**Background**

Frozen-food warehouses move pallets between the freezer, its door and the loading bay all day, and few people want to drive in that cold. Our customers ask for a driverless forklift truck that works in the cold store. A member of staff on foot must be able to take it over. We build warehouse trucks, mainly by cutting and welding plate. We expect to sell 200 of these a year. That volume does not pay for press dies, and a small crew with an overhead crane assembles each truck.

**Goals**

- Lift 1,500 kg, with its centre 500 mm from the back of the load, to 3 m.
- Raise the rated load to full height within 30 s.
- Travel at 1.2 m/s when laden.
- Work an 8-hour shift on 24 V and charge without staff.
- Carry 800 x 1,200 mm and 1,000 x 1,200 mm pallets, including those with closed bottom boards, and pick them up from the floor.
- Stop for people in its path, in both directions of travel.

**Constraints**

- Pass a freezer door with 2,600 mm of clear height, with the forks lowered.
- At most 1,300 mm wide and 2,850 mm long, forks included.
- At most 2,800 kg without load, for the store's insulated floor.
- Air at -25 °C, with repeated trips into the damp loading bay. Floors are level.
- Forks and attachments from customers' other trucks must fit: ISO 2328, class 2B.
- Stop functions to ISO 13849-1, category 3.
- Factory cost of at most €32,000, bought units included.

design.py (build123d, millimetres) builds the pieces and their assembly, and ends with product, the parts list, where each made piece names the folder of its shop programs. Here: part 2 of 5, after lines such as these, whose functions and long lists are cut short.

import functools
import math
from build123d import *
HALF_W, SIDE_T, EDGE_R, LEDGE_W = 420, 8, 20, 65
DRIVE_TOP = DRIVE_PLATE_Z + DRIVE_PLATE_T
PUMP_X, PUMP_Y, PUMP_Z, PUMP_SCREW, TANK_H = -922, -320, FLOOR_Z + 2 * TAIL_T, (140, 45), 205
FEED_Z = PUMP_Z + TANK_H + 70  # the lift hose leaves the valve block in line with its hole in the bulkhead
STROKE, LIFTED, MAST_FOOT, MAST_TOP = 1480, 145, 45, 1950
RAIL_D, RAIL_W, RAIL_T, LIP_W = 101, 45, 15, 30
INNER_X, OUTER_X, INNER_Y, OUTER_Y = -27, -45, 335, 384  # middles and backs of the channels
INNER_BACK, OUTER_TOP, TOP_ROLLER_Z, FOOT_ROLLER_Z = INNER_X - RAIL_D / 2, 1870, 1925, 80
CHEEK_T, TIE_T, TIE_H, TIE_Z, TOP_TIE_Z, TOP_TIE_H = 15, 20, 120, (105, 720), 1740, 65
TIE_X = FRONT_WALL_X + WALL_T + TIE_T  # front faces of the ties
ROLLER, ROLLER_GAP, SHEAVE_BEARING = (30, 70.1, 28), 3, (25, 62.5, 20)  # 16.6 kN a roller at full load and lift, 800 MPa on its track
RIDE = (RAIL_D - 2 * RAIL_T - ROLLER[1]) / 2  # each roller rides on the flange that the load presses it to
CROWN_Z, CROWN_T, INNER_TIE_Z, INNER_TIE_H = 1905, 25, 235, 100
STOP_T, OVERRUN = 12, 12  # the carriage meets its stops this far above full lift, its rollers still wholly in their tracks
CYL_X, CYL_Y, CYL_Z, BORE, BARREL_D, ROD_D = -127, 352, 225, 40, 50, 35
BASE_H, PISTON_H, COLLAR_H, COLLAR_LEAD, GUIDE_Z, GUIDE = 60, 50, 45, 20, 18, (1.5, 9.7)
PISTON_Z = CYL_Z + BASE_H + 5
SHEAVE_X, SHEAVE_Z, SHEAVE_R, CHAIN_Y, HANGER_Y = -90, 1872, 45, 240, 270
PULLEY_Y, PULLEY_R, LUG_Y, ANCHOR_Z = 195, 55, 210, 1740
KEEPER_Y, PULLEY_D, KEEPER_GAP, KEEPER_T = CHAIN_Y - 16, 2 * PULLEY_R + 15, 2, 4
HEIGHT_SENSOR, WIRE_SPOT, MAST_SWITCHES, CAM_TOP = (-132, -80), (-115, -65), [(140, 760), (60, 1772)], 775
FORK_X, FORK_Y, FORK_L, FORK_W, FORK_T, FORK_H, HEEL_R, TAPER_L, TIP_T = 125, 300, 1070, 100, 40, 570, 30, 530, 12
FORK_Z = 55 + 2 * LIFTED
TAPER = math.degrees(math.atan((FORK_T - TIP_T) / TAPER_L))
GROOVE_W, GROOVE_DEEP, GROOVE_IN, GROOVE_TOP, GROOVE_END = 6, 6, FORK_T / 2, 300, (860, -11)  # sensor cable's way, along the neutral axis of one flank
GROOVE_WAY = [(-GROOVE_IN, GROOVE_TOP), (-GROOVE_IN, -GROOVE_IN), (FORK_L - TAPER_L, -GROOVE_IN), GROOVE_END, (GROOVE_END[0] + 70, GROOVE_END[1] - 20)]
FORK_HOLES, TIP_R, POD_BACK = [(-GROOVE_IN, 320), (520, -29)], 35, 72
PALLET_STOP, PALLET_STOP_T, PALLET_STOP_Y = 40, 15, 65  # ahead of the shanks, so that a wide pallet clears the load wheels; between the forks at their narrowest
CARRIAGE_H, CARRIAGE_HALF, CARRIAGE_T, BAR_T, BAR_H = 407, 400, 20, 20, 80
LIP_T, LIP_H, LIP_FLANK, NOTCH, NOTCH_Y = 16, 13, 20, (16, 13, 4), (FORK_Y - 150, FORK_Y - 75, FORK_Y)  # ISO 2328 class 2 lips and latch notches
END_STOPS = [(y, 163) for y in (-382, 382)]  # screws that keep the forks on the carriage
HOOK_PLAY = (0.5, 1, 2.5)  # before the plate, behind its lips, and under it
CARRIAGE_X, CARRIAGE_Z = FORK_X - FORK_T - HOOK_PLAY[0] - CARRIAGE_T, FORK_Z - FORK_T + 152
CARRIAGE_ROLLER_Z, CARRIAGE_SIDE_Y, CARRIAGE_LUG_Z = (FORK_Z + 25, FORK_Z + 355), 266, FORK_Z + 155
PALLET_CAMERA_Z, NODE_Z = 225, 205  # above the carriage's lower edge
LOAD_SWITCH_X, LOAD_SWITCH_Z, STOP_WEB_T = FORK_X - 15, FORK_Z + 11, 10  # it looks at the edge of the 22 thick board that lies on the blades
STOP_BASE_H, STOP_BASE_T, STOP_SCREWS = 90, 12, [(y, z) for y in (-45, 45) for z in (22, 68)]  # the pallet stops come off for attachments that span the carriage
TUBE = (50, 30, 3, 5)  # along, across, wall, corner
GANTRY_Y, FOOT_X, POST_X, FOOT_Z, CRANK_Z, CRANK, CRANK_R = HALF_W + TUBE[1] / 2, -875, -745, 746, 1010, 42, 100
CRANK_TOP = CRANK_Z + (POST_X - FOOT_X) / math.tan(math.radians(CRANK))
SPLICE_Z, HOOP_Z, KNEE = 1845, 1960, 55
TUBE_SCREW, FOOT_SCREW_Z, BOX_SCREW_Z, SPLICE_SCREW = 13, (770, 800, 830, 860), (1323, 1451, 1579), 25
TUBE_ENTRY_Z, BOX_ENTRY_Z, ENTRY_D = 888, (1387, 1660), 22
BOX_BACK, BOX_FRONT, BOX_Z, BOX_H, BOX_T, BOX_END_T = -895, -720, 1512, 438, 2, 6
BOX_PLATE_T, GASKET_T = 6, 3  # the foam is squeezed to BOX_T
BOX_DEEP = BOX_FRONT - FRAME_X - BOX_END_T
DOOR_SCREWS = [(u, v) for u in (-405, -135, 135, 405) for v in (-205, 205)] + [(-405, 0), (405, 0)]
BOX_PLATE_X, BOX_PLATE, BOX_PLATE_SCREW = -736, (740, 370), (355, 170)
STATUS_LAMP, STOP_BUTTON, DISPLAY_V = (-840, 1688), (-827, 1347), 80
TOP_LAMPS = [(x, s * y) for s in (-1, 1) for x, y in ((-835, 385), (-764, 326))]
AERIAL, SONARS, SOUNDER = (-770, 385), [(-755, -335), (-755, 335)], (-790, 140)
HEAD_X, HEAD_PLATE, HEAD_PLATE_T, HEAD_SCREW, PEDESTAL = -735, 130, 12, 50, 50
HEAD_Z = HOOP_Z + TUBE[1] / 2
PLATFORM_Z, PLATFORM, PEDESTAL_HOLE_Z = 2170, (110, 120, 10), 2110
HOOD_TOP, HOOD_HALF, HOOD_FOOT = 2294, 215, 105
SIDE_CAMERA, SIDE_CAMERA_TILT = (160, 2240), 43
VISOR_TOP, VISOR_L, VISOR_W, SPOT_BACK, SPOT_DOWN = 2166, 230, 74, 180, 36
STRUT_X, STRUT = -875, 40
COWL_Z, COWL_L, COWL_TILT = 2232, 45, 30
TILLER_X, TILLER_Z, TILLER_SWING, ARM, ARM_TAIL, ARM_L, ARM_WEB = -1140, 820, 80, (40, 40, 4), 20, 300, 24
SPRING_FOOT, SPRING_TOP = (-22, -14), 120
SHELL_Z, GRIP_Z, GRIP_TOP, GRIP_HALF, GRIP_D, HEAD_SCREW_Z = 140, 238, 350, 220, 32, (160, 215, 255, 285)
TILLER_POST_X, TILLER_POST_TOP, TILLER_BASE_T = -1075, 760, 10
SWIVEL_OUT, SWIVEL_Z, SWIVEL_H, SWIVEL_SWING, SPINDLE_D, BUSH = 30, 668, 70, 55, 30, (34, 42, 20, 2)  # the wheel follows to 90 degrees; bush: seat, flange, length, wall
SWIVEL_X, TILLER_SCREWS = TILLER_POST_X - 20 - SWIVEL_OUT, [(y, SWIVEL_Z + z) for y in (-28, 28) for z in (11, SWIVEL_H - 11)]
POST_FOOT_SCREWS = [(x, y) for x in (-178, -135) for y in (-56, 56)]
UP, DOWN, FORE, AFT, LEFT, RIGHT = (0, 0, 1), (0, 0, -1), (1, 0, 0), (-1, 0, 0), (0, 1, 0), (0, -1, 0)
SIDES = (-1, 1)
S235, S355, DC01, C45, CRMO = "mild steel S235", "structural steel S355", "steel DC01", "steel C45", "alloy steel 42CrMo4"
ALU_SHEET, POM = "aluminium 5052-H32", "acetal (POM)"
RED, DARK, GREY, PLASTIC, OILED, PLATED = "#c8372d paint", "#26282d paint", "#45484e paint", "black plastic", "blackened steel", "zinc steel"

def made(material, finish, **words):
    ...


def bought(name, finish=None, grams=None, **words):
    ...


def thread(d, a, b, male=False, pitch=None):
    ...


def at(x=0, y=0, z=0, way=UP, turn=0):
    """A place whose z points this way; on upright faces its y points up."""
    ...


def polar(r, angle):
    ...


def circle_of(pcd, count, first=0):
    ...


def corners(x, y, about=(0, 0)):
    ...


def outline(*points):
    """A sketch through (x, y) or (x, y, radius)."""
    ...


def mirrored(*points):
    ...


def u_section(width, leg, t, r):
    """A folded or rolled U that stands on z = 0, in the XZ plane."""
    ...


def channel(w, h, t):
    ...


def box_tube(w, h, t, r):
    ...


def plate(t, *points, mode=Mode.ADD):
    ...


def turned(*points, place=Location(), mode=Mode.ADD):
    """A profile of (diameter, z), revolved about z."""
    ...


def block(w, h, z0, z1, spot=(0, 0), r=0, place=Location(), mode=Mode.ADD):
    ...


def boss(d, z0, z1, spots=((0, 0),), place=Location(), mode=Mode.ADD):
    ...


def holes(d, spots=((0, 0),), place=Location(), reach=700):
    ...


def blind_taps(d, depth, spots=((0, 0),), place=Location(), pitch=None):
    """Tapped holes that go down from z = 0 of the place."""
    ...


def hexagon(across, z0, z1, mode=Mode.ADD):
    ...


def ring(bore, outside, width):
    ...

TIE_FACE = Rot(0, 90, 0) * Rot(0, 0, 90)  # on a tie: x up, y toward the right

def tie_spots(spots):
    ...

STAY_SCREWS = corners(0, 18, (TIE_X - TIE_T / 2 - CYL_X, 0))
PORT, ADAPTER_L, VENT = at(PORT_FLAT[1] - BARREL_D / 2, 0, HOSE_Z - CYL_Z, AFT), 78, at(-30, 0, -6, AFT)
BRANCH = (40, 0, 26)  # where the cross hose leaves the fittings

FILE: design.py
@bought("split piston guide ring 37 x 40 x 9.5, bronze-filled PTFE", "#6b5a3a plastic", 5, material="PTFE", flexible=True)
def make_guide_ring():
    with BuildPart() as part:
        add(ring(BORE - 2 * GUIDE[0], BORE - 0.06, GUIDE[1] - 0.2))
        block(BORE / 2, 2, 0, GUIDE[1], (BORE / 2, 0), mode=Mode.SUBTRACT)
    return part.part


ROD_L, ROD_LEAD = CROWN_Z - PISTON_Z - PISTON_H, (0.5, 2)


@made("hardened shaft steel", "chrome", threads=[thread(16, (0, 0, 0), (0, 0, 28))])
def make_piston_rod():
    with BuildPart() as part:
        turned((0, 0), (ROD_D, 0), (ROD_D, ROD_L - ROD_LEAD[1]), (ROD_D - 2 * ROD_LEAD[0], ROD_L), (0, ROD_L))  # the cone leads it into the gland's seals
        blind_taps(16, 28, place=Pos(0, 0, ROD_L))
        blind_taps(16, 28, place=at(way=DOWN))
    return part.part


def u_cup(bore, outside):
    with BuildPart() as part:
        turned((bore - 0.6, 0), (bore + 1.6, 0), ((bore + outside) / 2, 3), (outside - 1.6, 0), (outside + 0.6, 0), (outside, 5.5), (bore, 5.5))
    return part.part


@bought("polyurethane U-cup piston seal 32 x 40 x 5.5, 40 MPa, -40 C", "black rubber", 3, material="TPU")
def make_piston_seal():
    return u_cup(32, BORE)


@bought("polyurethane U-cup rod seal and wiper 35 x 41 x 5.5, -40 C", "black rubber", 2, material="TPU")
def make_rod_seal():
    return u_cup(ROD_D, 41)


@bought("ORING 39x3", material="rubber NBR")
def make_gland_ring():
    with BuildPart() as part:
        Torus(21, 1.5)
    return part.part


STAY_T = 4


@made(S235, DARK)
def make_cylinder_stay():  # two of these hooks, one from each side, close round the barrel once the welded cylinder stands in place
    back, r, half = TIE_X - TIE_T - CYL_X, BARREL_D / 2 + 0.4, 38
    with BuildPart() as part:
        plate(STAY_T, (back, -half, 4), (31, -half, 10), (31, 8, 2), (r, 8, 2), (r, 0), (-r, 0), (-r, half, 6), (back, half, 4))
        holes(2 * r)
        holes(9, STAY_SCREWS)
    return part.part


@bought("sintered breather plug M5", "brass", 3, threads=[thread(5, (0, 0, 0), (0, 0, -4), True)])
def make_breather():
    with BuildPart() as part:
        boss(5, -4, 7)
        hexagon(8, 0, 4)
        holes(2)
    return part.part


PORT_THREAD = [thread(16, (0, 0, 0), (0, 0, -11), True, 1.5)]


def banjo(length):
    reach, _, z = BRANCH
    with BuildPart() as part:
        boss(16, -11, length)
        hexagon(22, 0, 10)
        boss(26, z - 10, z + 10)
        boss(14, 0, reach, place=at(0, 0, z, FORE))
        boss(8, -11, z + 5, mode=Mode.SUBTRACT)
        boss(7, 0, reach, place=at(0, 0, z, FORE), mode=Mode.SUBTRACT)
    return part.part


@bought("swivel tee M16x1.5 with hose-burst valve and captive ED seal, to DN8 hoses", PLATED, 150, threads=PORT_THREAD)
def make_port_adapter():
    with BuildPart() as part:
        add(banjo(ADAPTER_L))
        holes(8)
    return part.part


@bought("swivel elbow M16x1.5 with hose-burst valve and captive ED seal, to DN8 hose", PLATED, 110, threads=PORT_THREAD)
def make_port_elbow():
    return banjo(BRANCH[2] + 12)



def inner_channel(side):
    with BuildPart() as part:
        extrude(channel(RAIL_D, RAIL_W, RAIL_T), MAST_TOP - MAST_FOOT, dir=UP)
        holes(25, [(side * (INNER_X - OUTER_X + RIDE), FOOT_ROLLER_Z - MAST_FOOT)], at(way=RIGHT))
    return part.part


@made(S355, DARK)
def make_right_channel():
    return inner_channel(-1)


@made(S355, DARK)
def make_left_channel():
    return inner_channel(1)


LIP_START, LIP_SPARE, LIP_ROOT = FOOT_ROLLER_Z + 45, 1, 2.5  # the cutter stops short of the weld


def mast_lip(start):
    """The track lies toward +X."""
    with BuildPart() as part:
        block(RAIL_T, LIP_W, 0, MAST_TOP - start)
        block(2 * LIP_SPARE, LIP_ROOT, 0, MAST_TOP - start, (RAIL_T / 2, (LIP_ROOT - LIP_W) / 2))
    return part.part


@made(S355, DARK)
def make_front_lip():
    return mast_lip(MAST_FOOT)


@made(S355, DARK)
def make_rear_lip():
    return mast_lip(LIP_START)


@made(S355, DARK)
def make_inner_tie():
    with BuildPart() as part:
        block(15, INNER_TIE_H, 10 - INNER_Y, INNER_Y - 10, (-7.5, INNER_TIE_H / 2))
    return part.part


@made(S235, DARK)
def make_switch_cam():  # with the tie it covers the height switch from the floor to 1.1 m of lift; without that signal the truck creeps
    with BuildPart() as part:
        block(10, 40, INNER_TIE_Z + INNER_TIE_H, CAM_TOP, (-10, 0))
    return part.part


@made(S355, DARK)
def make_carriage_stop():  # closes the top of the track, and its tongue meets the carriage's shoulder
    half, deep = RAIL_D / 2 - RAIL_T - 0.25, RAIL_W - RAIL_T
    tongue = INNER_Y - RAIL_T - CARRIAGE_SIDE_Y - 2
    with BuildPart() as part:
        plate(STOP_T, (-half, 0), (-half, -tongue, 4), (0, -tongue, 4), (0, -deep, 6), (half, -deep), (half, 0))
    return part.part


@made(S355, DARK)
def make_chain_keeper():  # a slack chain cannot climb between this and the sheave's flanges
    with BuildPart() as part:
        block(25, 10, KEEPER_Y, HANGER_Y + 40, (-2, 0))
    return part.part


@made(S355, DARK)
def make_crown():
    edge = OUTER_Y - 3
    half = [(-228, edge, 30), (-101, edge, 5), (-101, INNER_Y), (INNER_BACK, INNER_Y), (INNER_BACK, HANGER_Y), (-178, HANGER_Y, 20)]
    with BuildPart() as part:
        plate(CROWN_T, *half, *[(x, -y, *r) for x, y, *r in half[::-1]])
        holes(17, corners(0, CYL_Y, (CYL_X, 0)))
    return part.part


@made(S355, DARK)
def make_sheave_hanger():
    with BuildPart() as part:
        plate(20, (SHEAVE_X - 55, CROWN_Z), (SHEAVE_X - 25, SHEAVE_Z - 35, 20), (SHEAVE_X + 27, SHEAVE_Z - 35, 20), (SHEAVE_X + 27, CROWN_Z))
        holes(25, [(SHEAVE_X, SHEAVE_Z)])
    return part.part


PIN_SHOULDER = HANGER_Y - CHAIN_Y - SHEAVE_BEARING[2] / 2
PIN_END = PIN_SHOULDER + SHEAVE_BEARING[2]


@made(S355, DARK, threads=[thread(10, (0, 0, PIN_END), (0, 0, PIN_END - 20))])
def make_sheave_pin():
    with BuildPart() as part:
        turned((0, -15), (23, -15), (24.9, -14), (24.9, 0), (44, 0), (44, 6), (36, PIN_SHOULDER), (25.01, PIN_SHOULDER), (25.01, PIN_END - 1), (24, PIN_END), (0, PIN_END))
        blind_taps(10, 20, place=Pos(0, 0, PIN_END))
    return part.part


CHAIN_D = 10


@made(C45, PLATED)
def make_sheave():
    tread, seat = 2 * SHEAVE_R - CHAIN_D, SHEAVE_BEARING[1] - 0.02
    with BuildPart() as part:
        turned((54, -14), (98, -14), (98, -11), (tread, -11), (tread, 11), (98, 11), (98, 14), (seat + 1, 14), (seat, 13.5), (seat, 12.15), (65, 12.15), (65, 10), (seat, 10), (seat, -10), (54, -10))
    return part.part


SHEAVE_ROLLER = "roller bearing 25 x 62.5 x 20, full complement, sealed"


@bought(SHEAVE_ROLLER, "steel", 90)
def make_sheave_bearing_inner():
    return ring(SHEAVE_BEARING[0], 38, SHEAVE_BEARING[2])


@bought(SHEAVE_ROLLER, "steel", 270)
def make_sheave_bearing_outer():
    return ring(38, *SHEAVE_BEARING[1:])


@bought("internal circlip DIN 472, 62 x 2", OILED, 11, material="spring steel", flexible=True)
def make_sheave_circlip():
    with BuildPart() as part:
        add(ring(55, 64.96, 2))
        block(20, 12, 0, 2, (30, 0), mode=Mode.SUBTRACT)
    return part.part


STUD_SHOULDER = CHAIN_Y - SHEAVE_BEARING[2] / 2 - PULLEY_Y - 10.2


@made(C45, PLATED, threads=[thread(10, (0, 0, -3), (0, 0, -16), True)])
def make_pulley_stud():
    end = STUD_SHOULDER + 20.4
    with BuildPart() as part:
        turned((0, -16), (8, -16), (10, -15), (10, -3), (7.8, -3), (7.8, 0), (34, 0), (34, STUD_SHOULDER), (19.75, STUD_SHOULDER), (19.75, end - 0.5), (19, end), (0, end))
        blind_taps(10, 20, place=Pos(0, 0, end))
        holes(6, place=at(0, 0, 9, FORE))  # for the tommy bar
    return part.part


@made(POM, PLASTIC)
def make_cable_pulley():
    root = 2 * PULLEY_R - 7
    with BuildPart() as part:
        turned((20, -10), (PULLEY_D, -10), (PULLEY_D, -6), (root, -6), (root, 6), (PULLEY_D, 6), (PULLEY_D, 10), (20, 10))
    return part.part


KEEPER_R = PULLEY_D / 2 + KEEPER_GAP + KEEPER_T


@made(S235, DARK)
def make_cable_keeper():  # closes the pulley's groove over the whole wrap, so that a slack cable stays in it
    with BuildPart() as part:
        extrude(u_section(2 * KEEPER_R, KEEPER_R + 10, KEEPER_T, PULLEY_D / 2 - 2.5), KEEPER_Y - PULLEY_Y + 10, dir=LEFT)
    return part.part


# The carriage's cable hangs on a spring, and a free loop behind the grip gives what the chains stretch and wear
SOCK_OFFSET, SOCK_L, SOCK_BORE, SPRING_ARM_T, SPRING_HOLE = 13, 50, 6, 4, 6
COIL_D, COIL_WIRE, TENSIONER_L = 12, 1, 150  # between the middles of its loops
LOOP_SEAT = SPRING_HOLE / 2 + math.sqrt((COIL_D / 2 - COIL_WIRE) ** 2 - (SPRING_ARM_T / 2) ** 2)
TENSIONER_X, SPRING_ARM_Z = SHEAVE_X + PULLEY_R - SOCK_OFFSET, CARRIAGE_ROLLER_Z[0] - 5
TENSIONER_Z = SPRING_ARM_Z + LOOP_SEAT


@made(S235, DARK)
def make_spring_arm():
    with BuildPart() as part:
        plate(SPRING_ARM_T, (-7, -7, 6), (CARRIAGE_SIDE_Y - PULLEY_Y, -12), (CARRIAGE_SIDE_Y - PULLEY_Y, 7), (-7, 7, 6))
        holes(SPRING_HOLE)
    return part.part


@bought("stainless extension spring DIN 2097, 1 x 12 x 100 when free, 3 N + 0.08 N/mm, to 280 long", "steel", 17, material="stainless spring steel 301", flexible=True)
def make_cable_spring():
    r = (COIL_D - COIL_WIRE) / 2
    with BuildPart() as part:
        add(Pos(0, 0, 2) * ring(COIL_D - 2 * COIL_WIRE, COIL_D, TENSIONER_L - 4))
        with Locations(at(way=RIGHT), at(z=TENSIONER_L, way=RIGHT)):
            Torus(r, COIL_WIRE / 2)
    return part.part


@bought("stainless wire-mesh cable grip 5 to 7 with offset eye", "steel", 12, material="stainless steel 304")
def make_cable_grip():
    with BuildPart() as part:
        boss(SPRING_HOLE + 6, -SPRING_ARM_T / 2, SPRING_ARM_T / 2, place=at(SOCK_OFFSET, way=FORE))
        extrude(Plane.XZ * outline((SOCK_OFFSET - 1.5, 4), (SOCK_OFFSET + 1.5, 4), (SOCK_OFFSET + 1.5, 9), (0, 24), (0, 19), (SOCK_OFFSET - 1.5, 8)), 1.5, both=True)
        boss(SOCK_BORE + 2, 15, 15 + SOCK_L)
        holes(SOCK_BORE)
        holes(SPRING_HOLE, place=at(way=FORE))
    return part.part


ANCHOR_EYE = 52


@bought("leaf chain anchor bolt M16 x 130 for BL534, with pin", OILED, 290, threads=[thread(16, (0, 0, 35), (0, 0, -95), True)])
def make_chain_anchor():
    with BuildPart() as part:
        boss(16, -95, 35)
        block(18, 30, 35, ANCHOR_EYE + 8, r=3)
        block(18, 21, ANCHOR_EYE - 8, ANCHOR_EYE + 8, mode=Mode.SUBTRACT)
        boss(6, -17, 17, place=at(0, 0, ANCHOR_EYE, LEFT))
    return part.part


@bought("eye screw M5 x 10", PLATED, 6, threads=[thread(5, (0, 0, 0), (0, 0, -10), True)])
def make_wire_eye():  # takes the height encoder's wire
    with BuildPart() as part:
        turned((0, -10), (5, -10), (5, 0), (10, 0), (10, 3), (0, 3))
        boss(12, -2, 2, place=at(0, 0, 8, RIGHT))
        holes(6, place=at(0, 0, 8, RIGHT))
    return part.part


# Carriage and forks

FLANK = math.tan(math.radians(LIP_FLANK))
CARRIAGE_TAPS = corners(28, 0, (0, PALLET_CAMERA_Z)) + corners(0, 62, (0, NODE_Z))


def carriage_blank(spare=0):
    with BuildPart() as part:
        block(2 * CARRIAGE_HALF, CARRIAGE_H + 2 * spare, 0, CARRIAGE_T, (0, CARRIAGE_H / 2))
        for s in SIDES:
            block(170, 190, 0, CARRIAGE_T, (s * 170, CARRIAGE_H / 2), 25, mode=Mode.SUBTRACT)
        holes(5, CARRIAGE_TAPS)
        holes(12, END_STOPS + STOP_SCREWS)
    return part.part


@made(S355, DARK)
def make_carriage_plate():
    run = (CARRIAGE_T - LIP_T) / FLANK
    half = [(CARRIAGE_H / 2 - run, 0), (CARRIAGE_H / 2, CARRIAGE_T - LIP_T), (CARRIAGE_H / 2, CARRIAGE_T)]
    with BuildPart() as part:
        add(carriage_blank())
        extrude(Pos(0, CARRIAGE_H / 2) * (Plane.YZ * outline(*mirrored(*half))), CARRIAGE_HALF, both=True, mode=Mode.INTERSECT)
        for y in (0, *[s * y for y in NOTCH_Y for s in SIDES]):  # the middle one takes an attachment's lug
            block(NOTCH[0], 2 * NOTCH[1], 0, CARRIAGE_T, (y, CARRIAGE_H), NOTCH[2], mode=Mode.SUBTRACT)
    return part.part


@made(S355, DARK)
def make_carriage_bar():
    with BuildPart() as part:
        block(BAR_T, BAR_H, 10 - CARRIAGE_HALF, CARRIAGE_HALF - 10, (-BAR_T / 2, BAR_H / 2))
    return part.part


@made(S355, DARK)
def make_carriage_side():
    low, high = CARRIAGE_ROLLER_Z
    back, front, top = INNER_X - 28, CARRIAGE_X - BAR_T, CARRIAGE_Z + CARRIAGE_H - LIP_H - 6
    shoulder = MAST_TOP - STOP_T - OVERRUN - STROKE + 2 * LIFTED
    with BuildPart() as part:
        plate(20, (back, low - 32, 20), (10, low - 32, 20), (front, CARRIAGE_Z + LIP_H), (front, top), (INNER_X + 40, top), (INNER_X + 8, shoulder + 40, 20), (INNER_X + 8, shoulder, 6), (back, shoulder))
        holes(25, [(INNER_X - RIDE, low), (INNER_X + RIDE, high)])
    return part.part


@made(S355, DARK)
def make_carriage_lug():
    x = SHEAVE_X + SHEAVE_R
    with BuildPart() as part:
        plate(25, (x - 25, LUG_Y), (CARRIAGE_X - BAR_T, LUG_Y), (CARRIAGE_X - BAR_T, CARRIAGE_SIDE_Y), (x - 25, CARRIAGE_SIDE_Y))
        holes(17, [(x, CHAIN_Y)])
    return part.part


WIRE_ARM_L, WIRE_ARM_Z = CARRIAGE_X - BAR_T - WIRE_SPOT[0] - 8, CARRIAGE_Z + CARRIAGE_H - LIP_H - BAR_H / 2


@made(S355, DARK)
def make_upper_bar():
    with BuildPart() as part:
        add(make_carriage_bar())
        holes(10, tie_spots([(WIRE_SPOT[1], BAR_H / 2)]), TIE_FACE)
    return part.part


@made(C45, PLATED, threads=[thread(10, (0, 0, -3), (0, 0, -16), True), thread(5, (0, 0, WIRE_ARM_L), (0, 0, WIRE_ARM_L - 12))])
def make_wire_arm():  # the height is read at the carriage, so chain wear and a slack chain both show
    with BuildPart() as part:
        turned((0, -16), (8, -16), (10, -15), (10, -3), (7.8, -3), (7.8, 0), (20, 0), (20, WIRE_ARM_L), (0, WIRE_ARM_L))
        blind_taps(5, 12, place=Pos(0, 0, WIRE_ARM_L))
        holes(6, place=at(0, 0, 30, FORE))  # for the tommy bar
    return part.part


POD_PLACE = Pos(FORK_L, -TIP_T) * Rot(0, 0, TAPER) * Pos(-POD_BACK, 0) * Rot(90, 0, 0)


def groove_path():
    with BuildLine() as path:
        FilletPolyline(*GROOVE_WAY, radius=HEEL_R + GROOVE_IN)
    return path.wire()


@made(CRMO, DARK)
def make_fork():  # hot-bent from flat bar, with no upset heel
    with BuildPart() as part:
        extrude(outline((0, 0, HEEL_R), (0, FORK_H), (-FORK_T, FORK_H), (-FORK_T, -FORK_T, HEEL_R + FORK_T), (FORK_L - TAPER_L, -FORK_T), (FORK_L, -TIP_T), (FORK_L, 0)), FORK_W / 2, both=True)
        block(2 * FORK_L, FORK_W, -FORK_H, FORK_H, r=TIP_R, place=at(way=RIGHT), mode=Mode.INTERSECT)
        with BuildSketch(Plane.XY.offset(-FORK_W / 2)):
            SlotArc(groove_path(), GROOVE_W)
        extrude(amount=GROOVE_DEEP, both=True, mode=Mode.SUBTRACT)
        holes(8, FORK_HOLES)  # to hold and hang it by; the left fork's cable crosses in the upper one
        blind_taps(4, 7, corners(0, 20), POD_PLACE)
    return part.part


@made(S355, DARK)
def make_pallet_stop():  # it reaches down to the pallet's deck and middle block
    back, front, foot, top = CARRIAGE_X + CARRIAGE_T, FORK_X + PALLET_STOP, FORK_Z - 25, CARRIAGE_Z + STOP_BASE_H
    with BuildPart() as part:
        plate(PALLET_STOP_T, (back, foot, 8), (front, foot, 8), (front, FORK_Z + 100, 30), (back + 20, top, 8), (back, top))
    return part.part


@made(S355, DARK)
def make_stop_web():  # ties the two stops together and carries the load sensor behind their faces
    with BuildPart() as part:
        block(56, 2 * PALLET_STOP_Y, 0, STOP_WEB_T)
        holes(5, CASES["Load switch"][3])
    return part.part


@made(S355, DARK)
def make_stop_base():  # welded between the stops from the front only, so that it lies flat on the carriage
    with BuildPart() as part:
        block(2 * PALLET_STOP_Y, STOP_BASE_H, 0, STOP_BASE_T, (0, STOP_BASE_H / 2))
        holes(13.5, STOP_SCREWS)
    return part.part


HOOK_W, HOOK_DEEP, LOWER_HOOK_H, UPPER_HOOK_H, HOOK_THROAT = 80, 38, 30, 40, LIP_T + HOOK_PLAY[0] + HOOK_PLAY[1]  # ISO 2328 class 2
SIDE_BEVEL, TOP_BEVEL = 12, 6  # the upper hook's weld grooves, filled and capped with a 6 fillet
LATCH_BACK, LATCH_THREAD, LATCH_GUIDE = 18, 22, 12.5  # the latch's collar stands 2 clear of that fillet


def hook(height):
    with BuildPart() as part:
        block(HOOK_W, HOOK_DEEP, -height, LIP_H - 1, (0, HOOK_DEEP / 2))
        extrude(Plane.YZ * outline((0, 0), (HOOK_THROAT, 0), (HOOK_THROAT + LIP_H * FLANK, LIP_H), (0, LIP_H)), HOOK_W, both=True, mode=Mode.SUBTRACT)
    return part.part


@made(S355, DARK)
def make_lower_hook():
    return hook(LOWER_HOOK_H)


@made(S355, DARK)
def make_upper_hook():
    with BuildPart() as part:
        add(hook(UPPER_HOOK_H))
        extrude(outline(*mirrored((HOOK_W / 2 - SIDE_BEVEL, 0), (HOOK_W / 2, SIDE_BEVEL), (HOOK_W / 2, HOOK_DEEP))), UPPER_HOOK_H, both=True, mode=Mode.INTERSECT)
        extrude(Plane.YZ * outline((0, -UPPER_HOOK_H), (TOP_BEVEL, -UPPER_HOOK_H), (0, TOP_BEVEL - UPPER_HOOK_H)), HOOK_W, both=True, mode=Mode.SUBTRACT)
        holes(LATCH_GUIDE, [(0, LATCH_BACK)])
        blind_taps(16, LATCH_THREAD + 4, place=at(0, LATCH_BACK, -UPPER_HOOK_H, DOWN))
    return part.part


@bought("spring index plunger M16, 12 pin", OILED, 110, threads=[thread(16, (0, 0, 0), (0, 0, -LATCH_THREAD), True)])
def make_fork_latch():
    tip = 1 - UPPER_HOOK_H - NOTCH[1]
    with BuildPart() as part:
        turned((0, tip), (10, tip), (12, tip + 1), (12, -LATCH_THREAD), (16, -LATCH_THREAD), (16, 0), (20, 0), (20, 6), (8, 6), (8, 26), (20, 30), (20, 38, 3), (0, 38))
    return part.part


# Gantry and control box

def tube_screws(x, heights):
    return [(x + s * TUBE_SCREW, z) for z in heights for s in SIDES]


FOOT_SLEEVE, BOX_SLEEVE = (8.5, 11.5), (6.5, 8.5)  # keep the screws from crushing the tube


@made(S235, PLATED)
def make_foot_sleeve():
    return ring(*FOOT_SLEEVE, TUBE[1] - TUBE[2])


@made(S235, PLATED)
def make_box_sleeve():
    return ring(*BOX_SLEEVE, TUBE[1] - TUBE[2])


def gantry_leg(side):
    with BuildPart() as part:
        with BuildLine(Plane.XZ) as path:
            FilletPolyline((FOOT_X, FOOT_Z), (FOOT_X, CRANK_Z), (POST_X, CRANK_TOP), (POST_X, SPLICE_Z), radius=CRANK_R)
        sweep(Pos(FOOT_X, 0, FOOT_Z) * box_tube(*TUBE), path.line)
        for (bore, sleeve), spots in ((FOOT_SLEEVE, tube_screws(FOOT_X, FOOT_SCREW_Z)), (BOX_SLEEVE, tube_screws(POST_X, BOX_SCREW_Z))):
            holes(bore, spots, at(way=RIGHT))
            holes(sleeve + 0.3, spots, at(0, side * TUBE[1] / 2, 0, RIGHT), 5)
        holes(6.6, tube_screws(POST_X, [SPLICE_Z - SPLICE_SCREW]), at(0, side * TUBE[1] / 2, 0, RIGHT), 5)
        holes(ENTRY_D, [(FOOT_X, TUBE_ENTRY_Z)] + [(POST_X, z) for z in BOX_ENTRY_Z], at(0, -side * TUBE[1] / 2, 0, RIGHT), 5)
    return part.part


@made(S235, GREY)
def make_right_leg():
    return gantry_leg(-1)


@made(S235, GREY)
def make_left_leg():
    return gantry_leg(1)


MITRE = 22.5
STUB_L, KNEE_L, BAR_L = HOOP_Z - KNEE - SPLICE_Z, KNEE * math.sqrt(2), 2 * (GANTRY_Y - KNEE)


def mitred_tube(length, first):
    """The long side lies toward +Y."""
    a, b = (20 * math.tan(math.radians(angle)) for angle in (first, MITRE))
    with BuildPart() as part:
        extrude(Pos(0, 0, -20) * box_tube(*TUBE), length + 40)
        extrude(Plane.YZ * outline((-20, a), (20, -a), (20, length + b), (-20, length - b)), TUBE[0], both=True, mode=Mode.INTERSECT)
    return part.part


@made(S235, GREY)
def make_hoop_stub():
    with BuildPart() as part:
        add(mitred_tube(STUB_L, 0))
        holes(6.6, tube_screws(0, [SPLICE_SCREW]), at(0, TUBE[1] / 2, 0, RIGHT), 5)
    return part.part


@made(S235, GREY)
def make_hoop_knee():
    return mitred_tube(KNEE_L, MITRE)


@made(S235, GREY)
def make_hoop_bar():
    with BuildPart() as part:
        add(mitred_tube(BAR_L, MITRE))
        holes(25, [(0, BAR_L / 2)], at(0, TUBE[1] / 2, 0, RIGHT), 5)
    return part.part


@made(S235, PLATED)
def make_hoop_splice():
    with BuildPart() as part:
        block(39, 2 * SPLICE_SCREW + 24, 0, 6, r=3)
        holes(6, corners(TUBE_SCREW, SPLICE_SCREW))
    return part.part


def head_plate(screw_hole):
    with BuildPart() as part:
        block(HEAD_PLATE, HEAD_PLATE, 0, HEAD_PLATE_T, r=10)
        block(PEDESTAL - 8, PEDESTAL - 8, 0, HEAD_PLATE_T, r=6, mode=Mode.SUBTRACT)
        holes(screw_hole, corners(HEAD_SCREW, HEAD_SCREW))
    return part.part


@made(S235, GREY)
def make_head_seat():
    return head_plate(8)


@made(S235, GREY)
def make_pedestal_foot():
    return head_plate(9)


PEDESTAL_Z = HEAD_Z + 2 * HEAD_PLATE_T


@made(S235, GREY)
def make_pedestal():
    with BuildPart() as part:
        extrude(box_tube(PEDESTAL, PEDESTAL, 3, 5), PLATFORM_Z - PEDESTAL_Z)
        holes(ENTRY_D, place=at(0, 0, PEDESTAL_HOLE_Z - PEDESTAL_Z, LEFT))
        holes(16, place=at(-PEDESTAL / 2, 0, PEDESTAL_HOLE_Z + 20 - PEDESTAL_Z, AFT), reach=5)
    return part.part


LIDAR_SCREWS, HOOD_SCREW = corners(18, 37), 50


@made(S235, GREY)
def make_lidar_platform():
    with BuildPart() as part:
        block(*PLATFORM[:2], 0, PLATFORM[2])
        holes(24)
        holes(5.5, LIDAR_SCREWS)
        for s in SIDES:
            blind_taps(4, 8, corners(HOOD_SCREW, 0), at(s * PLATFORM[0] / 2, 0, PLATFORM[2] / 2, (s, 0, 0)))
    return part.part


CAMERA_SCREW = 18
CAMERA_SCREWS = [(s * (SIDE_CAMERA[0] + u), SIDE_CAMERA[1] + v) for s in SIDES for u, v in circle_of(2 * CAMERA_SCREW, 2, SIDE_CAMERA_TILT)]
HOOD_SCREWS = CAMERA_SCREWS + corners(HOOD_SCREW, 0, (0, PLATFORM_Z + PLATFORM[2] / 2))


@made(DC01, GREY)
def make_head_hood():  # in two halves, butt-welded and dressed
    deep = HOOD_TOP - PLATFORM_Z + 3
    with BuildPart() as part:
        extrude(u_section(PLATFORM[0] + 4, deep, 2, 2), HOOD_HALF, both=True)
        extrude(Plane.YZ * outline(*mirrored((HOOD_HALF, 0), (HOOD_HALF, 28, 8), (HOOD_FOOT, deep, 8))), 100, both=True, mode=Mode.INTERSECT)
        block(PLATFORM[0], 2 * HOOD_HALF, 0, deep, (-PLATFORM[0] / 2, 0), mode=Mode.SUBTRACT)
        holes(64)
        holes(24, [(0, HOOD_TOP - COWL_Z)], at(way=FORE))  # lets the damp out
        holes(4.5, [(y, HOOD_TOP - z) for y, z in HOOD_SCREWS], at(way=FORE))
    return part.part


@made(S235, GREY)
def make_hood_cowl():
    with BuildPart() as part:
        extrude(Pos(0, 0, -COWL_L) * box_tube(*TUBE), 2 * COWL_L)
        block(100, 200, 0, 100, place=Rot(90 - COWL_TILT, 0, 0), mode=Mode.SUBTRACT)
    return part.part


STRUT_Z = PEDESTAL_Z + STRUT / 2

STRUT_ARM_L, STRUT_POST_L, SPOT_CABLE_Z = HEAD_X - PEDESTAL / 2 - STRUT_X, VISOR_TOP - 2 - STRUT_Z, VISOR_TOP - 20


def strut(length):
    """Mitred at its foot, with the long side toward +Y."""
    with BuildPart() as part:
        extrude(Pos(0, 0, -STRUT) * box_tube(STRUT, STRUT, 2, 4), length + STRUT)
        block(100, 200, -100, 0, place=Rot(-45, 0, 0), mode=Mode.SUBTRACT)
    return part.part


@made(S235, GREY)
def make_visor_arm():
    return strut(STRUT_ARM_L)


@made(S235, GREY)
def make_visor_post():
    with BuildPart() as part:
        add(strut(STRUT_POST_L))
        holes(ENTRY_D, place=at(0, 0, SPOT_CABLE_Z - STRUT_Z, LEFT))  # the spot lamp's cable
    return part.part


SPOT_TILT = 25
SPOT_SCREWS = [(SPOT_BACK + u, SPOT_DOWN + v) for u, v in circle_of(30, 2, SPOT_TILT)]


@made(DC01, GREY)
def make_lamp_visor():
    with BuildPart() as part:
        extrude(u_section(VISOR_W, 70, 2, 2), VISOR_L, dir=LEFT)
        side = outline((0, 0), (VISOR_L - 55, 0), (VISOR_L - 55, 7), (VISOR_L, 36, 10), (VISOR_L - 12, 62, 10), (VISOR_L - 90, 56, 20), (VISOR_L - 120, 26, 20), (0, 26))
        extrude(Plane.YZ * side, 100, both=True, mode=Mode.INTERSECT)
        holes(4.5, SPOT_SCREWS, at(way=FORE))
    return part.part


@made(DC01, GREY)
def make_box_wrap():
    with BuildPart() as part:
        extrude(u_section(BOX_H, BOX_DEEP, BOX_T, BOX_T), HALF_W, both=True)
        for s, spots in ((1, TOP_LAMPS + [AERIAL]), (-1, SONARS + [SOUNDER])):
            holes(16.5, [(y, BOX_FRONT - x) for x, y in spots], at(s * BOX_H / 2, way=FORE), 5)
    return part.part


@made(S235, GREY)
def make_box_end():
    back, front, half = BOX_FRONT - BOX_DEEP, BOX_FRONT - BOX_T, BOX_H / 2 - BOX_T
    with BuildPart() as part:
        plate(BOX_END_T, (back, BOX_Z - half), (front, BOX_Z - half, 2.5), (front, BOX_Z + half, 2.5), (back, BOX_Z + half))
        holes(6, tube_screws(POST_X, BOX_SCREW_Z))
        holes(ENTRY_D, [(POST_X, z) for z in BOX_ENTRY_Z])
        holes(22.5, [STATUS_LAMP, STOP_BUTTON])  # IEC 60947-5-1 mounting holes
    return part.part


def door_sheet(t, screw_hole, opening):
    with BuildPart() as part:
        block(2 * HALF_W, BOX_H, 0, t, r=4)
        block(*opening[:2], 0, t, (0, opening[2]), 6, mode=Mode.SUBTRACT)
        holes(screw_hole, DOOR_SCREWS)
    return part.part


DOORWAY, DISPLAY_SCREWS = (2 * HALF_W - 56, BOX_H - 54, 0), corners(128, 80)


@made(S235, GREY)
def make_box_frame():
    return door_sheet(BOX_END_T, 5, DOORWAY)


@made("foam", "black rubber")
def make_box_gasket():  # closed-cell EPDM
    return door_sheet(GASKET_T, 10.5, DOORWAY)


@made(DC01, PLATED)
def make_door_spacer():  # limits the gasket's squeeze
    return ring(5.5, 10, BOX_T)


@made(DC01, GREY)
def make_box_door():
    with BuildPart() as part:
        add(door_sheet(BOX_T, 5.5, (242, 162, DISPLAY_V)))
        holes(4.5, [(u, v + DISPLAY_V) for u, v in DISPLAY_SCREWS])
    return part.part


@made(S235, GREY)
def make_box_boss():
    return ring(6, 16, BOX_FRONT - BOX_T - BOX_PLATE_X - BOX_PLATE_T)


# Tiller

WAVE_T = 1.5
SPINDLE_Z = SWIVEL_Z - BUSH[3] - WAVE_T
TILLER_SENSOR_Z = SPINDLE_Z - 31


@made(S235, DARK)
def make_tiller_foot():
    with BuildPart() as part:
        block(72, 140, 0, 10, (-156, 0), 6)
        holes(11, POST_FOOT_SCREWS)
    return part.part


@made(S235, DARK)
def make_tiller_post():
    with BuildPart() as part:
        block(40, 80, 0, TILLER_POST_TOP - DRIVE_TOP - 10)
        face = at(-20, 0, -DRIVE_TOP - 10, AFT)
        blind_taps(8, 18, TILLER_SCREWS, face)
        blind_taps(5, 10, corners(28, 0, (0, TILLER_SENSOR_Z)), face)
    return part.part


@made(S355, DARK)
def make_tiller_base():  # its two flats meet the post at full lock
    normal, along = Vector(polar(SWIVEL_OUT, SWIVEL_SWING)), Vector(polar(1, SWIVEL_SWING + 90))
    half = [(22, 18), *[tuple(normal + along * run)[:2] for run in (8, 30)], (-34, 24, 6)]
    with BuildPart() as part:
        plate(TILLER_BASE_T, *half, *[(x, -y, *r) for x, y, *r in half[::-1]])
    return part.part


@made(S235, DARK)
def make_swivel_housing():
    with BuildPart() as part:
        block(2 * SWIVEL_OUT, 80, 0, SWIVEL_H)
        holes(BUSH[0])
        holes(9, TILLER_SCREWS, at(0, 0, -SWIVEL_Z, AFT))
    return part.part


@bought("flanged plain bearing 30 x 34 x 20, PTFE-lined bronze", "bronze", 40, material="phosphor bronze")
def make_swivel_bush():
    seat, flange, length, wall = BUSH
    pressed = seat + 0.06  # ISO 3547 wrapped bush in an H7 bore
    with BuildPart() as part:
        turned((SPINDLE_D, wall - length), (seat - 1, wall - length), (pressed, wall - length + 1), (pressed, 0), (flange, 0), (flange, wall), (SPINDLE_D + 1, wall), (SPINDLE_D, wall - 0.5))
    return part.part


SPINDLE_L = SWIVEL_H + 2 * BUSH[3] + WAVE_T


@made(S355, DARK, threads=[thread(10, (0, 0, 0), (0, 0, 20))])
def make_tiller_spindle():
    d, top = SPINDLE_D - 0.06, TILLER_POST_TOP - TILLER_BASE_T - SPINDLE_Z
    with BuildPart() as part:
        turned((0, 0), (d - 1, 0), (d, 0.5), (d, SPINDLE_L), (BUSH[1], SPINDLE_L), (BUSH[1], top), (0, top))
        blind_taps(10, 20, place=at(way=DOWN))
    return part.part


@bought("wave spring washer 30.5 x 41, 3.5 high when free, 250 N at 1.5", OILED, 3, material="spring steel")
def make_wave_washer():  # its friction keeps the parked tiller from swinging; drawn as fitted
    return ring(30.5, 41, WAVE_T)


@made(S235, PLATED)
def make_swivel_washer():
    return ring(10.5, BUSH[1], 4)


@bought("magnet screw M10 x 20 for a rotary Hall sensor", PLATED, 25, threads=[thread(10, (0, 0, 0), (0, 0, -20), True)])
def make_magnet_screw():
    with BuildPart() as part:
        boss(10, -20, 0)
        hexagon(17, 0, 10)
    return part.part


EAR_Y, EAR_T = 9.5, 6


@made(S355, DARK)
def make_tiller_ear():  # its shelf and its back stop the arm
    base, web, foot = ARM_WEB + 8, ARM_WEB - ARM[2], TILLER_POST_TOP - TILLER_Z
    touch, lie = Vector(polar(web, TILLER_SWING)), Vector(polar(1, TILLER_SWING + 90))
    with BuildPart() as part:
        with BuildSketch():
            with BuildLine():
                Polyline(polar(web - 1, TILLER_SWING), touch + lie * 12, touch + lie * 34, (-35, -12), (-12, foot), (base, foot), (base, -ARM_TAIL), (web - 1, -ARM_TAIL), (web - 1, 0))
                CenterArc((0, 0), web - 1, 0, TILLER_SWING)
            make_face()
        extrude(amount=EAR_T)
        holes(12)
        holes(6, [SPRING_FOOT])
    return part.part


@made(S355, DARK)
def make_tiller_arm():
    with BuildPart() as part:
        extrude(Pos(0, -ARM_WEB, -ARM_TAIL) * channel(*ARM), ARM_L + ARM_TAIL, dir=UP)
        holes(12, place=at(way=FORE))
        holes(6, [(0, SPRING_TOP)], at(way=FORE))
        holes(4, [(0, z) for z in HEAD_SCREW_Z], at(way=RIGHT))
    return part.part


@made(C45, PLATED)
def make_tiller_pin():
    w = ARM[0] + 0.6
    with BuildPart() as part:
        turned((0, -3), (18, -3), (18, 0), (11.95, 0), (11.95, w), (9, w), (9, w + 1.15), (11.95, w + 1.15), (11.95, w + 3.5), (11, w + 4), (0, w + 4))
    return part.part


SPRING_L = math.dist(SPRING_FOOT, (0, SPRING_TOP))  # folded down, the tiller weighs 4.7 Nm and the spring lifts 7.2, or 6.1 at -25 C
PIVOT_CLIP, PIVOT_GROOVE = (5, 11, 0.7), 0.8  # DIN 6799
LOWER_CLIP_Y, UPPER_CLIP_Y = EAR_Y - 1, ARM[0] / 2 - ARM[2] - 1


def pivot_pin(half, clip_y):
    """The gas spring's eye turns on it, between two clips that lie inside the fork."""
    d, root = 5.95, PIVOT_CLIP[0]
    end = [(d, clip_y), (root, clip_y), (root, clip_y + PIVOT_GROOVE), (d, clip_y + PIVOT_GROOVE), (d, half - 0.5), (d - 1, half), (0, half)]
    with BuildPart() as part:
        turned(*end, *[(across, -z) for across, z in end[::-1]])
    return part.part


@made(C45, PLATED)
def make_lower_dowel():
    return pivot_pin(EAR_Y + EAR_T - 0.5, LOWER_CLIP_Y)


@made(C45, PLATED)
def make_upper_dowel():
    return pivot_pin(ARM[0] / 2 + 0.5, UPPER_CLIP_Y)


@bought("gas spring 6/15, 35 stroke, 350 N, low-temperature seals", "chrome", 20)
def make_gas_spring_rod():
    with BuildPart() as part:
        boss(6, 0, 62)
        boss(12, 0.5 - LOWER_CLIP_Y, LOWER_CLIP_Y - 0.5, place=at(way=LEFT))
        holes(6.1, place=at(way=LEFT))
    return part.part


@bought("gas spring 6/15, 35 stroke, 350 N, low-temperature seals", DARK, 50)
def make_gas_spring_tube():
    with BuildPart() as part:
        boss(15, 46, SPRING_L - 8)
        boss(8, SPRING_L - 8, SPRING_L)
        boss(12, 0.5 - UPPER_CLIP_Y, UPPER_CLIP_Y - 0.5, place=at(0, 0, SPRING_L, LEFT))
        holes(6.1, place=at(0, 0, SPRING_L, LEFT))
        holes(6.1, reach=98)
    return part.part


HEAD_MID, HEAD_WALL, HEAD_SLEEVE, TILLER_CABLE = 6, 3, (51, 47), (-6, -38)


def arm_socket():
    block(ARM[1] + 0.4, ARM[0] + 0.6, 0, ARM_L + 1, (ARM_WEB - ARM[1] / 2 - 0.2, 0), mode=Mode.SUBTRACT)
    boss(4.5, 0, 60, [(0, z) for z in HEAD_SCREW_Z], at(way=FORE), Mode.SUBTRACT)
    boss(11, ARM_WEB + 7, 60, [(0, z) for z in HEAD_SCREW_Z], at(way=FORE), Mode.SUBTRACT)
    boss(16, 0, GRIP_Z + 40, [TILLER_CABLE], mode=Mode.SUBTRACT)


def head_sections(rows, wall=0):
    """Rounded sections (z, half width, half depth) up the tiller."""
    return [Pos(HEAD_MID, 0, z) * outline(*mirrored((x - wall, wall - y, 0.8 * x - wall), (x - wall, y - wall, 0.8 * x - wall))) for z, y, x in rows]


@made("PA12", "#a82630 paint")
def make_tiller_shell():
    rows = [(SHELL_Z, 85, 34), (SHELL_Z + 30, 125, 37), (SHELL_Z + 65, 178, 35), (GRIP_Z, 200, 31)]
    with BuildPart() as part:
        loft(head_sections(rows))
        loft(head_sections([(SHELL_Z + HEAD_WALL, 85, 34), *[(z, y - 1, x) for z, y, x in rows[1:]]], HEAD_WALL), mode=Mode.SUBTRACT)
        block(*HEAD_SLEEVE, SHELL_Z + 1, GRIP_Z, (HEAD_MID, 0))
        arm_socket()
    return part.part


CONTROL_Z, CONTROL_X, CONTROL_SCREWS = GRIP_Z + 62, HEAD_MID - 36, corners(36, 0, (0, 12))


@made("PA12", PLASTIC)
def make_tiller_grip():
    reach, top = GRIP_HALF - GRIP_D / 2, GRIP_TOP - GRIP_D / 2 - 4
    with BuildPart() as part:
        loft(head_sections([(GRIP_Z, 200, 31), (GRIP_Z + 14, 196, 24)]))
        block(72, 140, GRIP_Z, GRIP_TOP, (HEAD_MID, 0), 20)
        fillet(part.edges().group_by(Axis.Z)[-1], 14)
        for s in SIDES:
            with BuildLine(Plane.YZ.offset(HEAD_MID)) as path:
                FilletPolyline((s * 50, top), (s * (reach + 4), top - 10), (s * (reach - 8), GRIP_Z + 18), (s * 140, GRIP_Z + 2), radius=26)
            for wall, mode in ((0, Mode.ADD), (HEAD_WALL, Mode.SUBTRACT)):
                with BuildSketch(Plane(path.wire() @ 0, z_dir=path.wire() % 0)):
                    Circle(GRIP_D / 2 - wall)
                sweep(path=path.wire(), mode=mode)
        block(64, 132, GRIP_Z, GRIP_TOP - 9, (HEAD_MID, 0), 18, mode=Mode.SUBTRACT)
        block(42, 250, GRIP_Z, GRIP_Z + 14 - HEAD_WALL, (HEAD_MID, 0), 10, mode=Mode.SUBTRACT)
        block(*HEAD_SLEEVE, GRIP_Z, ARM_L + 4, (HEAD_MID, 0))
        block(66, 16, GRIP_Z, ARM_L + 4, (HEAD_MID, 0))  # rib between the sleeve and both faces
        boss(10, -18, 0, CONTROL_SCREWS, at(CONTROL_X, 0, CONTROL_Z, AFT))
        block(100, 500, 0, GRIP_Z, mode=Mode.SUBTRACT)
        arm_socket()
        block(20, 24, -32, 0, (-TILLER_CABLE[1], -22), 3, at(CONTROL_X, 0, CONTROL_Z, AFT), Mode.SUBTRACT)
        boss(3.3, -16, 0, CONTROL_SCREWS, at(CONTROL_X, 0, CONTROL_Z, AFT), Mode.SUBTRACT)
    return part.part


# Bought electrical and hydraulic units. Sockets: kind, foot on the case, direction. Inside the covers

SOCKETS = {
    "Battery": {"main": ("heavy-duty 2", (0, 110, 660), UP), "charge": ("SB175", (0, 200, 660), UP), "can": ("M12 5", (0, -110, 660), UP)},
    "Traction motor": {k: ("ring M8", (0, 105, z), LEFT) for k, z in zip("uvw", (95, 130, 165))},
    "Traction brake": {"io": ("M12 4", (0, 74, 290), LEFT)},
    "Traction encoder": {"io": ("M12 4", (0, 34, 330), LEFT), "safe": ("M12 4", (0, -34, 330), RIGHT)},
    "Steering motor": {"power": ("M23", (0, 12, 205), UP), "encoder": ("M12 4", (0, -18, 205), UP)},
    "Angle encoder": {"io": ("M12 5", (0, 0, 80), UP)},
    "Pump motor": {"plus": ("ring M8", (58, 0, TANK_H + 195), FORE), "minus": ("ring M8", (58, 0, TANK_H + 230), FORE)},
    "Valve block": {"out": ("fitting", (65, -CYL_Y - PUMP_Y, FEED_Z - PUMP_Z), FORE), "io": ("M12 5", (100, 30, TANK_H + 87), UP)},
    "Combi controller": {**{k: ("ring M8", (90, v, 68), UP) for k, v in zip("uvw", (-50, -15, 20))}, "minus": ("ring M8", (-80, 55, 68), UP), "plus": ("ring M8", (-20, 55, 68), UP),
                         "pump_minus": ("ring M8", (45, 55, 68), UP), "pump_plus": ("ring M8", (90, 55, 68), UP), "aux": ("ring M5", (45, -55, 68), UP),
                         **{k: ("M12 4", (u, -5, 68), UP) for k, u in (("encoder", -80), ("brake", -45))}, "valve": ("M12 5", (25, -5, 68), UP), "io": ("M12 8", (-10, -5, 68), UP)},
    "Steering controller": {"plus": ("ring M5", (-52, 20, 45), UP), "minus": ("ring M5", (-52, -25, 45), UP), "power": ("M23", (35, -15, 45), UP), "encoder": ("M12 4", (45, 25, 45), UP),
                            "io": ("M12 8", (-8, 25, 45), UP), "tiller": ("M12 4", (-15, -25, 45), UP)},
    "Converter": {"plus": ("ring M5", (-35, 18, 40), UP), "minus": ("ring M5", (-35, -22, 40), UP), "link": ("ring M5", (35, -22, 40), UP), "out": ("Mini-Fit 2", (30, 35, 22), LEFT),
                  "key": ("M8 3", (0, 10, 40), UP)},
    "Main contactor": {"in": ("ring M8", (25, 0, 68), UP), "out": ("ring M8", (-25, 0, 68), UP), "aux": ("ring M5", (0, -20, 68), UP), "io": ("Superseal 4", (0, 30, 40), LEFT)},
    "Main fuse": {"in": ("ring M8", (35, 0, 68), UP), "out": ("ring M8", (-35, 0, 68), UP), "aux": ("ring M5", (-10, -8, 68), UP)},
    "Fuse block": {k: ("ring M5", (u, v, 35), UP) for k, u, v in (("steer_in", -20, 14), ("logic_in", 20, 14), ("steer_out", 20, -14), ("logic_out", -20, -14))},
    "Scanner": {"right": ("M12 8", (-22, 40, 40), LEFT), "left": ("M12 8", (-22, -40, 40), RIGHT)},
    "Tiller sensor": {"io": ("M8 4", (0, -15, 17), RIGHT)},
    "Height switch": {"io": ("M12 4", (0, 20, 25), LEFT)},
    "Mast switch": {"io": ("M8 3", (0, 20, 25), LEFT)},
    "Height encoder": {"io": ("M12 5", (0, -8, 100), UP)},
    "Carriage node": {"bus": ("M12 5", (0, -35, 22), UP), "right": ("M8 3", (25, 30, 12), FORE), "left": ("M8 3", (-25, 30, 12), AFT), "camera": ("M8 4", (25, 0, 12), FORE), "load": ("M8 3", (25, -40, 12), FORE)},
    "Pallet camera": {"io": ("M8 4", (-20, 22, 16), AFT)},
    "Load switch": {"io": ("M8 3", (-20, 0, 20), AFT)},
    "Computer": {"io": ("M12 5", (20, -55, 30), RIGHT), "lan": ("RJ45", (60, -55, 30), RIGHT)},
    "Safety controller": {"io": ("Micro-Fit 2x12", (0, -50, 80), RIGHT), "power": ("M8 3", (-45, -25, 45), AFT), "right": ("M12 4", (28, -50, 55), RIGHT), "left": ("M12 4", (-28, -50, 55), RIGHT)},
    "Network switch": {"io": ("M8 3", (-30, -30, 15), RIGHT)} | {k: ("RJ45", (u, 0, 30), UP) for k, u in (("left", -44), ("computer", -22), ("radio", 0), ("lidar", 22), ("right", 44))},
    "Radio": {"io": ("M12 4", (45, -15, 18), FORE), "lan": ("RJ45", (20, 15, 32), UP), "aerial": ("SMA", (-45, 0, 18), AFT)},
    "Heater": {"io": ("M8 3", (-35, 0, 15), AFT)},
    "Display": {"io": ("M12 5", (0, -50, -26), DOWN)},
    "Obstacle camera": {"io": ("M12 8", (-38, 0, 0), AFT)},
}
SOCKET_SIZES = {"M8": (8, 8), "M12": (12, 10), "M23": (23, 14), "SMA": (6, 8), "fitting": (16, 15), "SB175": (58, 29, 14), "heavy-duty": (77, 47, 14),
                "Micro-Fit": (40, 10, 6), "RJ45": (17, 15, 2), "Mini-Fit": (8, 12, 6), "Superseal": (29, 15, 6)}
POST_H = 10


def socket_height(kind):
    return POST_H if kind.startswith("ring") else SOCKET_SIZES[kind.split()[0]][-1]


def sockets(name):
    for kind, foot, way in SOCKETS[name].values():
        place = at(*foot, way)
        if kind.startswith("ring"):
            d = int(kind[6:])
            boss(2 * d, -2, POST_H, place=place)
            boss(d, 0, POST_H + 1.5 * d, place=place)
        elif len(size := SOCKET_SIZES[kind.split()[0]]) == 2:
            boss(size[0], -2, size[1], place=place)
        else:
            block(*size[:2], -2, size[2], place=place)


# Units on a flange: width, height, depth, screws
CASES = {"Combi controller": (220, 140, 68, corners(100, 79)), "Steering controller": (130, 90, 45, corners(73, 0)), "Converter": (100, 70, 40, corners(58, 0)),
         "Main contactor": (76, 60, 68, corners(46, 0)), "Main fuse": (96, 36, 68, corners(0, 26)), "Fuse block": (64, 50, 35, corners(40, 0)), "Board housing": (258, 132, 88, corners(90, 40)),
         "Height switch": (40, 40, 68, corners(28, 0)), "Mast switch": (40, 40, 68, corners(28, 0)),
         "Carriage node": (50, 108, 22, corners(0, 62)), "Pallet camera": (40, 86, 34, corners(28, 0)), "Load switch": (40, 40, 34, corners(0, 28)),
         "Height encoder": (60, 50, 100, corners(0, 33)), "Tiller sensor": (40, 30, 42, corners(28, 0)), "Computer": (170, 110, 55, corners(93, 40)), "Safety controller": (90, 100, 105, corners(53, 0)),
         "Network switch": (124, 60, 30, corners(70, 0)), "Radio": (90, 70, 32, corners(0, 43)), "Heater": (70, 60, 40, corners(0, 38))}
ON_PANEL = {"Combi controller": (-260, 560), "Steering controller": (130, 570), "Converter": (-40, 505), "Main contactor": (-255, 775), "Main fuse": (-95, 775), "Fuse block": (-80, 610),
            "Board housing": (170, 775)}
IN_BOX = {"Computer": (-235, 1600), "Safety controller": (240, 1570), "Network switch": (0, 1650), "Radio": (-255, 1420), "Heater": (250, 1385)}
BOARD, BOARD_SCREWS, STANDOFF = (220, 100, 1.6), corners(104, 44) + corners(0, 44), 10
GANTRY_BOARD_AT = (0, 1420)

# Plugs on the boards: place, and the nets from pin 1 on
CAN = ["CANH", "CANL"]
OSSD_R, OSSD_L, EDGE, FIELDS, SPEED = ["OSSD_R1", "OSSD_R2"], ["OSSD_L1", "OSSD_L2"], ["EDGE_A", "EDGE_B"], ["FIELD_A1", "FIELD_A2", "FIELD_B1", "FIELD_B2"], ["SPEED_A", "SPEED_B"]
LOW, ENABLES = ["LOW_A", "LOW_B"], ["ENABLE_A", "GND", "ENABLE_B"]  # in the plug no enable lies beside 24 V or beside the other
TRUNK = [*CAN, "STOP_A", "MAIN", "STOP_B", "FEEDBACK", "CHECK", "MANUAL", "SEEN_A", "SEEN_B", *LOW, *SPEED, *OSSD_L, *OSSD_R, *FIELDS, *EDGE]
SENSOR_RAIL, CONTROL_RAIL, LAMP_RAIL, POWER_RAIL, HEATER_RAIL = ([f"+24{rail}", "GND"] for rail in "SCLPH")
LAMP_OUTPUTS = ["SPOT", "REAR_L", "FRONT_L", "STATUS_L", "SOUNDER", "REAR_R", "FRONT_R", "STATUS_R"]
PLUG_PITCH, PLUG_ROW, PLUG_END = 24, 30, 98
UPPER_ROW = {"J16": (-4, ["COIL", "GND", "+24C", "MIRROR"]), "J4": (-3, [*CONTROL_RAIL, *CAN, "TOP", *ENABLES]), "J20": (-2, ["+BRAKE_IN", "GND_BRAKE"]), "J8": (-1, SENSOR_RAIL + CAN),
             "J15": (1, [*SENSOR_RAIL, "TOP"]), "J14": (2, SENSOR_RAIL + LOW), "J10": (3, SENSOR_RAIL + CAN), "J9": (4, SENSOR_RAIL + CAN)}
LOWER_ROW = {"J1": (-4, ["VIN", "GND"]), "J6": (-3, SENSOR_RAIL + CAN), "J5": (-2, [*CONTROL_RAIL, *CAN, "GND", *ENABLES]), "J17": (-1, SENSOR_RAIL + SPEED),
             "J7": (1, SENSOR_RAIL + CAN), "J12": (2, SENSOR_RAIL + OSSD_L + FIELDS), "J11": (3, SENSOR_RAIL + OSSD_R + FIELDS), "J13": (4, EDGE)}
CHASSIS_PLUGS = {**{ref: ((k * PLUG_PITCH, s * PLUG_ROW), nets) for s, row in zip(SIDES, (LOWER_ROW, UPPER_ROW)) for ref, (k, nets) in row.items()},
                 "J2": ((PLUG_END - 2, -13), ["+24V", "GND"]), "J3": ((PLUG_END - 20, 13), TRUNK),
                 "J18": ((-PLUG_END, 14), ["+24C", "MANUAL"]), "J21": ((-PLUG_END, -14), ["+BRAKE", "GND_BRAKE"]), "J19": ((-PLUG_END, 0), HEATER_RAIL)}
GANTRY_PLUGS = {"J1": ((96, -10), ["+24V", "GND"]), "J2": ((80, 12), TRUNK), "J3": ((74, 32), TRUNK), "J4": ((-60, 32), POWER_RAIL + CAN), "J5": ((22, 32), LAMP_RAIL + CAN),
                "J6": ((50, -32), LAMP_RAIL + CAN), "J7": ((-85, -32), LAMP_RAIL + CAN), "J8": ((-25, 32), POWER_RAIL), "J9": ((-62, 8), LAMP_RAIL), "J10": ((80, -32), HEATER_RAIL),
                **{ref: (place, [net for output in outputs for net in ("+24L", output)]) for ref, place, outputs in (("J11", (22, -32), LAMP_OUTPUTS[5:]), ("J12", (-92, -10), LAMP_OUTPUTS[1:4]))},
                "J13": ((-55, -32), ["+24L", "SOUNDER"]), "J14": ((-88, 32), ["+24L", "SPOT"]), "J15": ((40, 32), LAMP_RAIL)}


def cased(name, fins=0, windows=()):
    w, h, d, screws = CASES[name]
    with BuildPart() as part:
        block(max(w, 2 * screws[-1][0] + 14), max(h, 2 * screws[-1][1] + 14), 0, 4, r=4)
        block(w, h, 4, d, r=4)
        chamfer(part.edges().group_by(Axis.Z)[-1], 1.5)
        for k in range(fins):
            block(w / (2 * fins + 1), h, d - 10, d, ((k - (fins - 1) / 2) * 2 * w / (2 * fins + 1), 0), mode=Mode.SUBTRACT)
        for v, size in windows:
            boss(size, d - 1.5, d, [(0, v)], mode=Mode.SUBTRACT)
        holes(5.5, screws)
        sockets(name)
    return part.part


@bought("combi motor controller 24 V, AC traction 300 A, pump chopper 300 A, battery current limit 220 A, precharge from its key input, two-channel safe torque off, brake and valve outputs, CAN", PLASTIC, 3500)
def make_combi_controller():
    return cased("Combi controller")


@bought("steering servo controller 24 V 45 A, two-channel set-point input, two-channel safe torque off, CAN", PLASTIC, 800)
def make_steering_controller():
    return cased("Steering controller")


@bought("DC-DC converter 18-32 V to 24 V 10 A with remote on input", "aluminium", 500)
def make_converter():
    return cased("Converter")


@bought("main contactor 24 V 350 A with mirror contact, sealed", PLASTIC, 800)
def make_main_contactor():
    return cased("Main contactor")


@bought("fuse 250 A in covered holder", PLASTIC, 250)
def make_main_fuse():
    return cased("Main fuse")


@bought("fuse block, 30 A and 15 A", PLASTIC, 120)
def make_fuse_block():
    return cased("Fuse block")


@bought("inductive safety switch 40 x 40, 15 mm range, two pulsed OSSD outputs, PL d, 24 V, -40 C", "yellow plastic", 220)
def make_height_switch():
    return cased("Height switch", windows=[(0, 28)])


@bought("inductive proximity sensor 40 x 40, 15 mm range, 24 V, -40 C", PLASTIC, 150)
def make_mast_switch():
    return cased("Mast switch", windows=[(0, 28)])


@bought("draw-wire encoder 3.5 m, CANopen, 24 V, -40 C", "aluminium", 600)
def make_height_encoder():
    return cased("Height encoder")


@bought("two-channel rotary Hall sensor, touchless, 5 V, IP67, -40 C", PLASTIC, 70)
def make_tiller_sensor():
    return cased("Tiller sensor")


@bought("CANopen sensor junction module, 4 ports, 24 V, IP67", PLASTIC, 200)
def make_carriage_node():
    return cased("Carriage node")


@bought("3D pallet camera with heated window, CAN, 24 V 8 W", "aluminium", 250)
def make_pallet_camera():
    return cased("Pallet camera", windows=[(-26, 18), (0, 12), (26, 18)])


@bought("photoelectric distance sensor, 10 to 1,200 mm, IO-Link, 24 V, -40 C", PLASTIC, 80)
def make_load_switch():  # a pallet that is home on the stops reads 21; beyond 1,050 it has left the forks
    return cased("Load switch", windows=[(0, 22)])
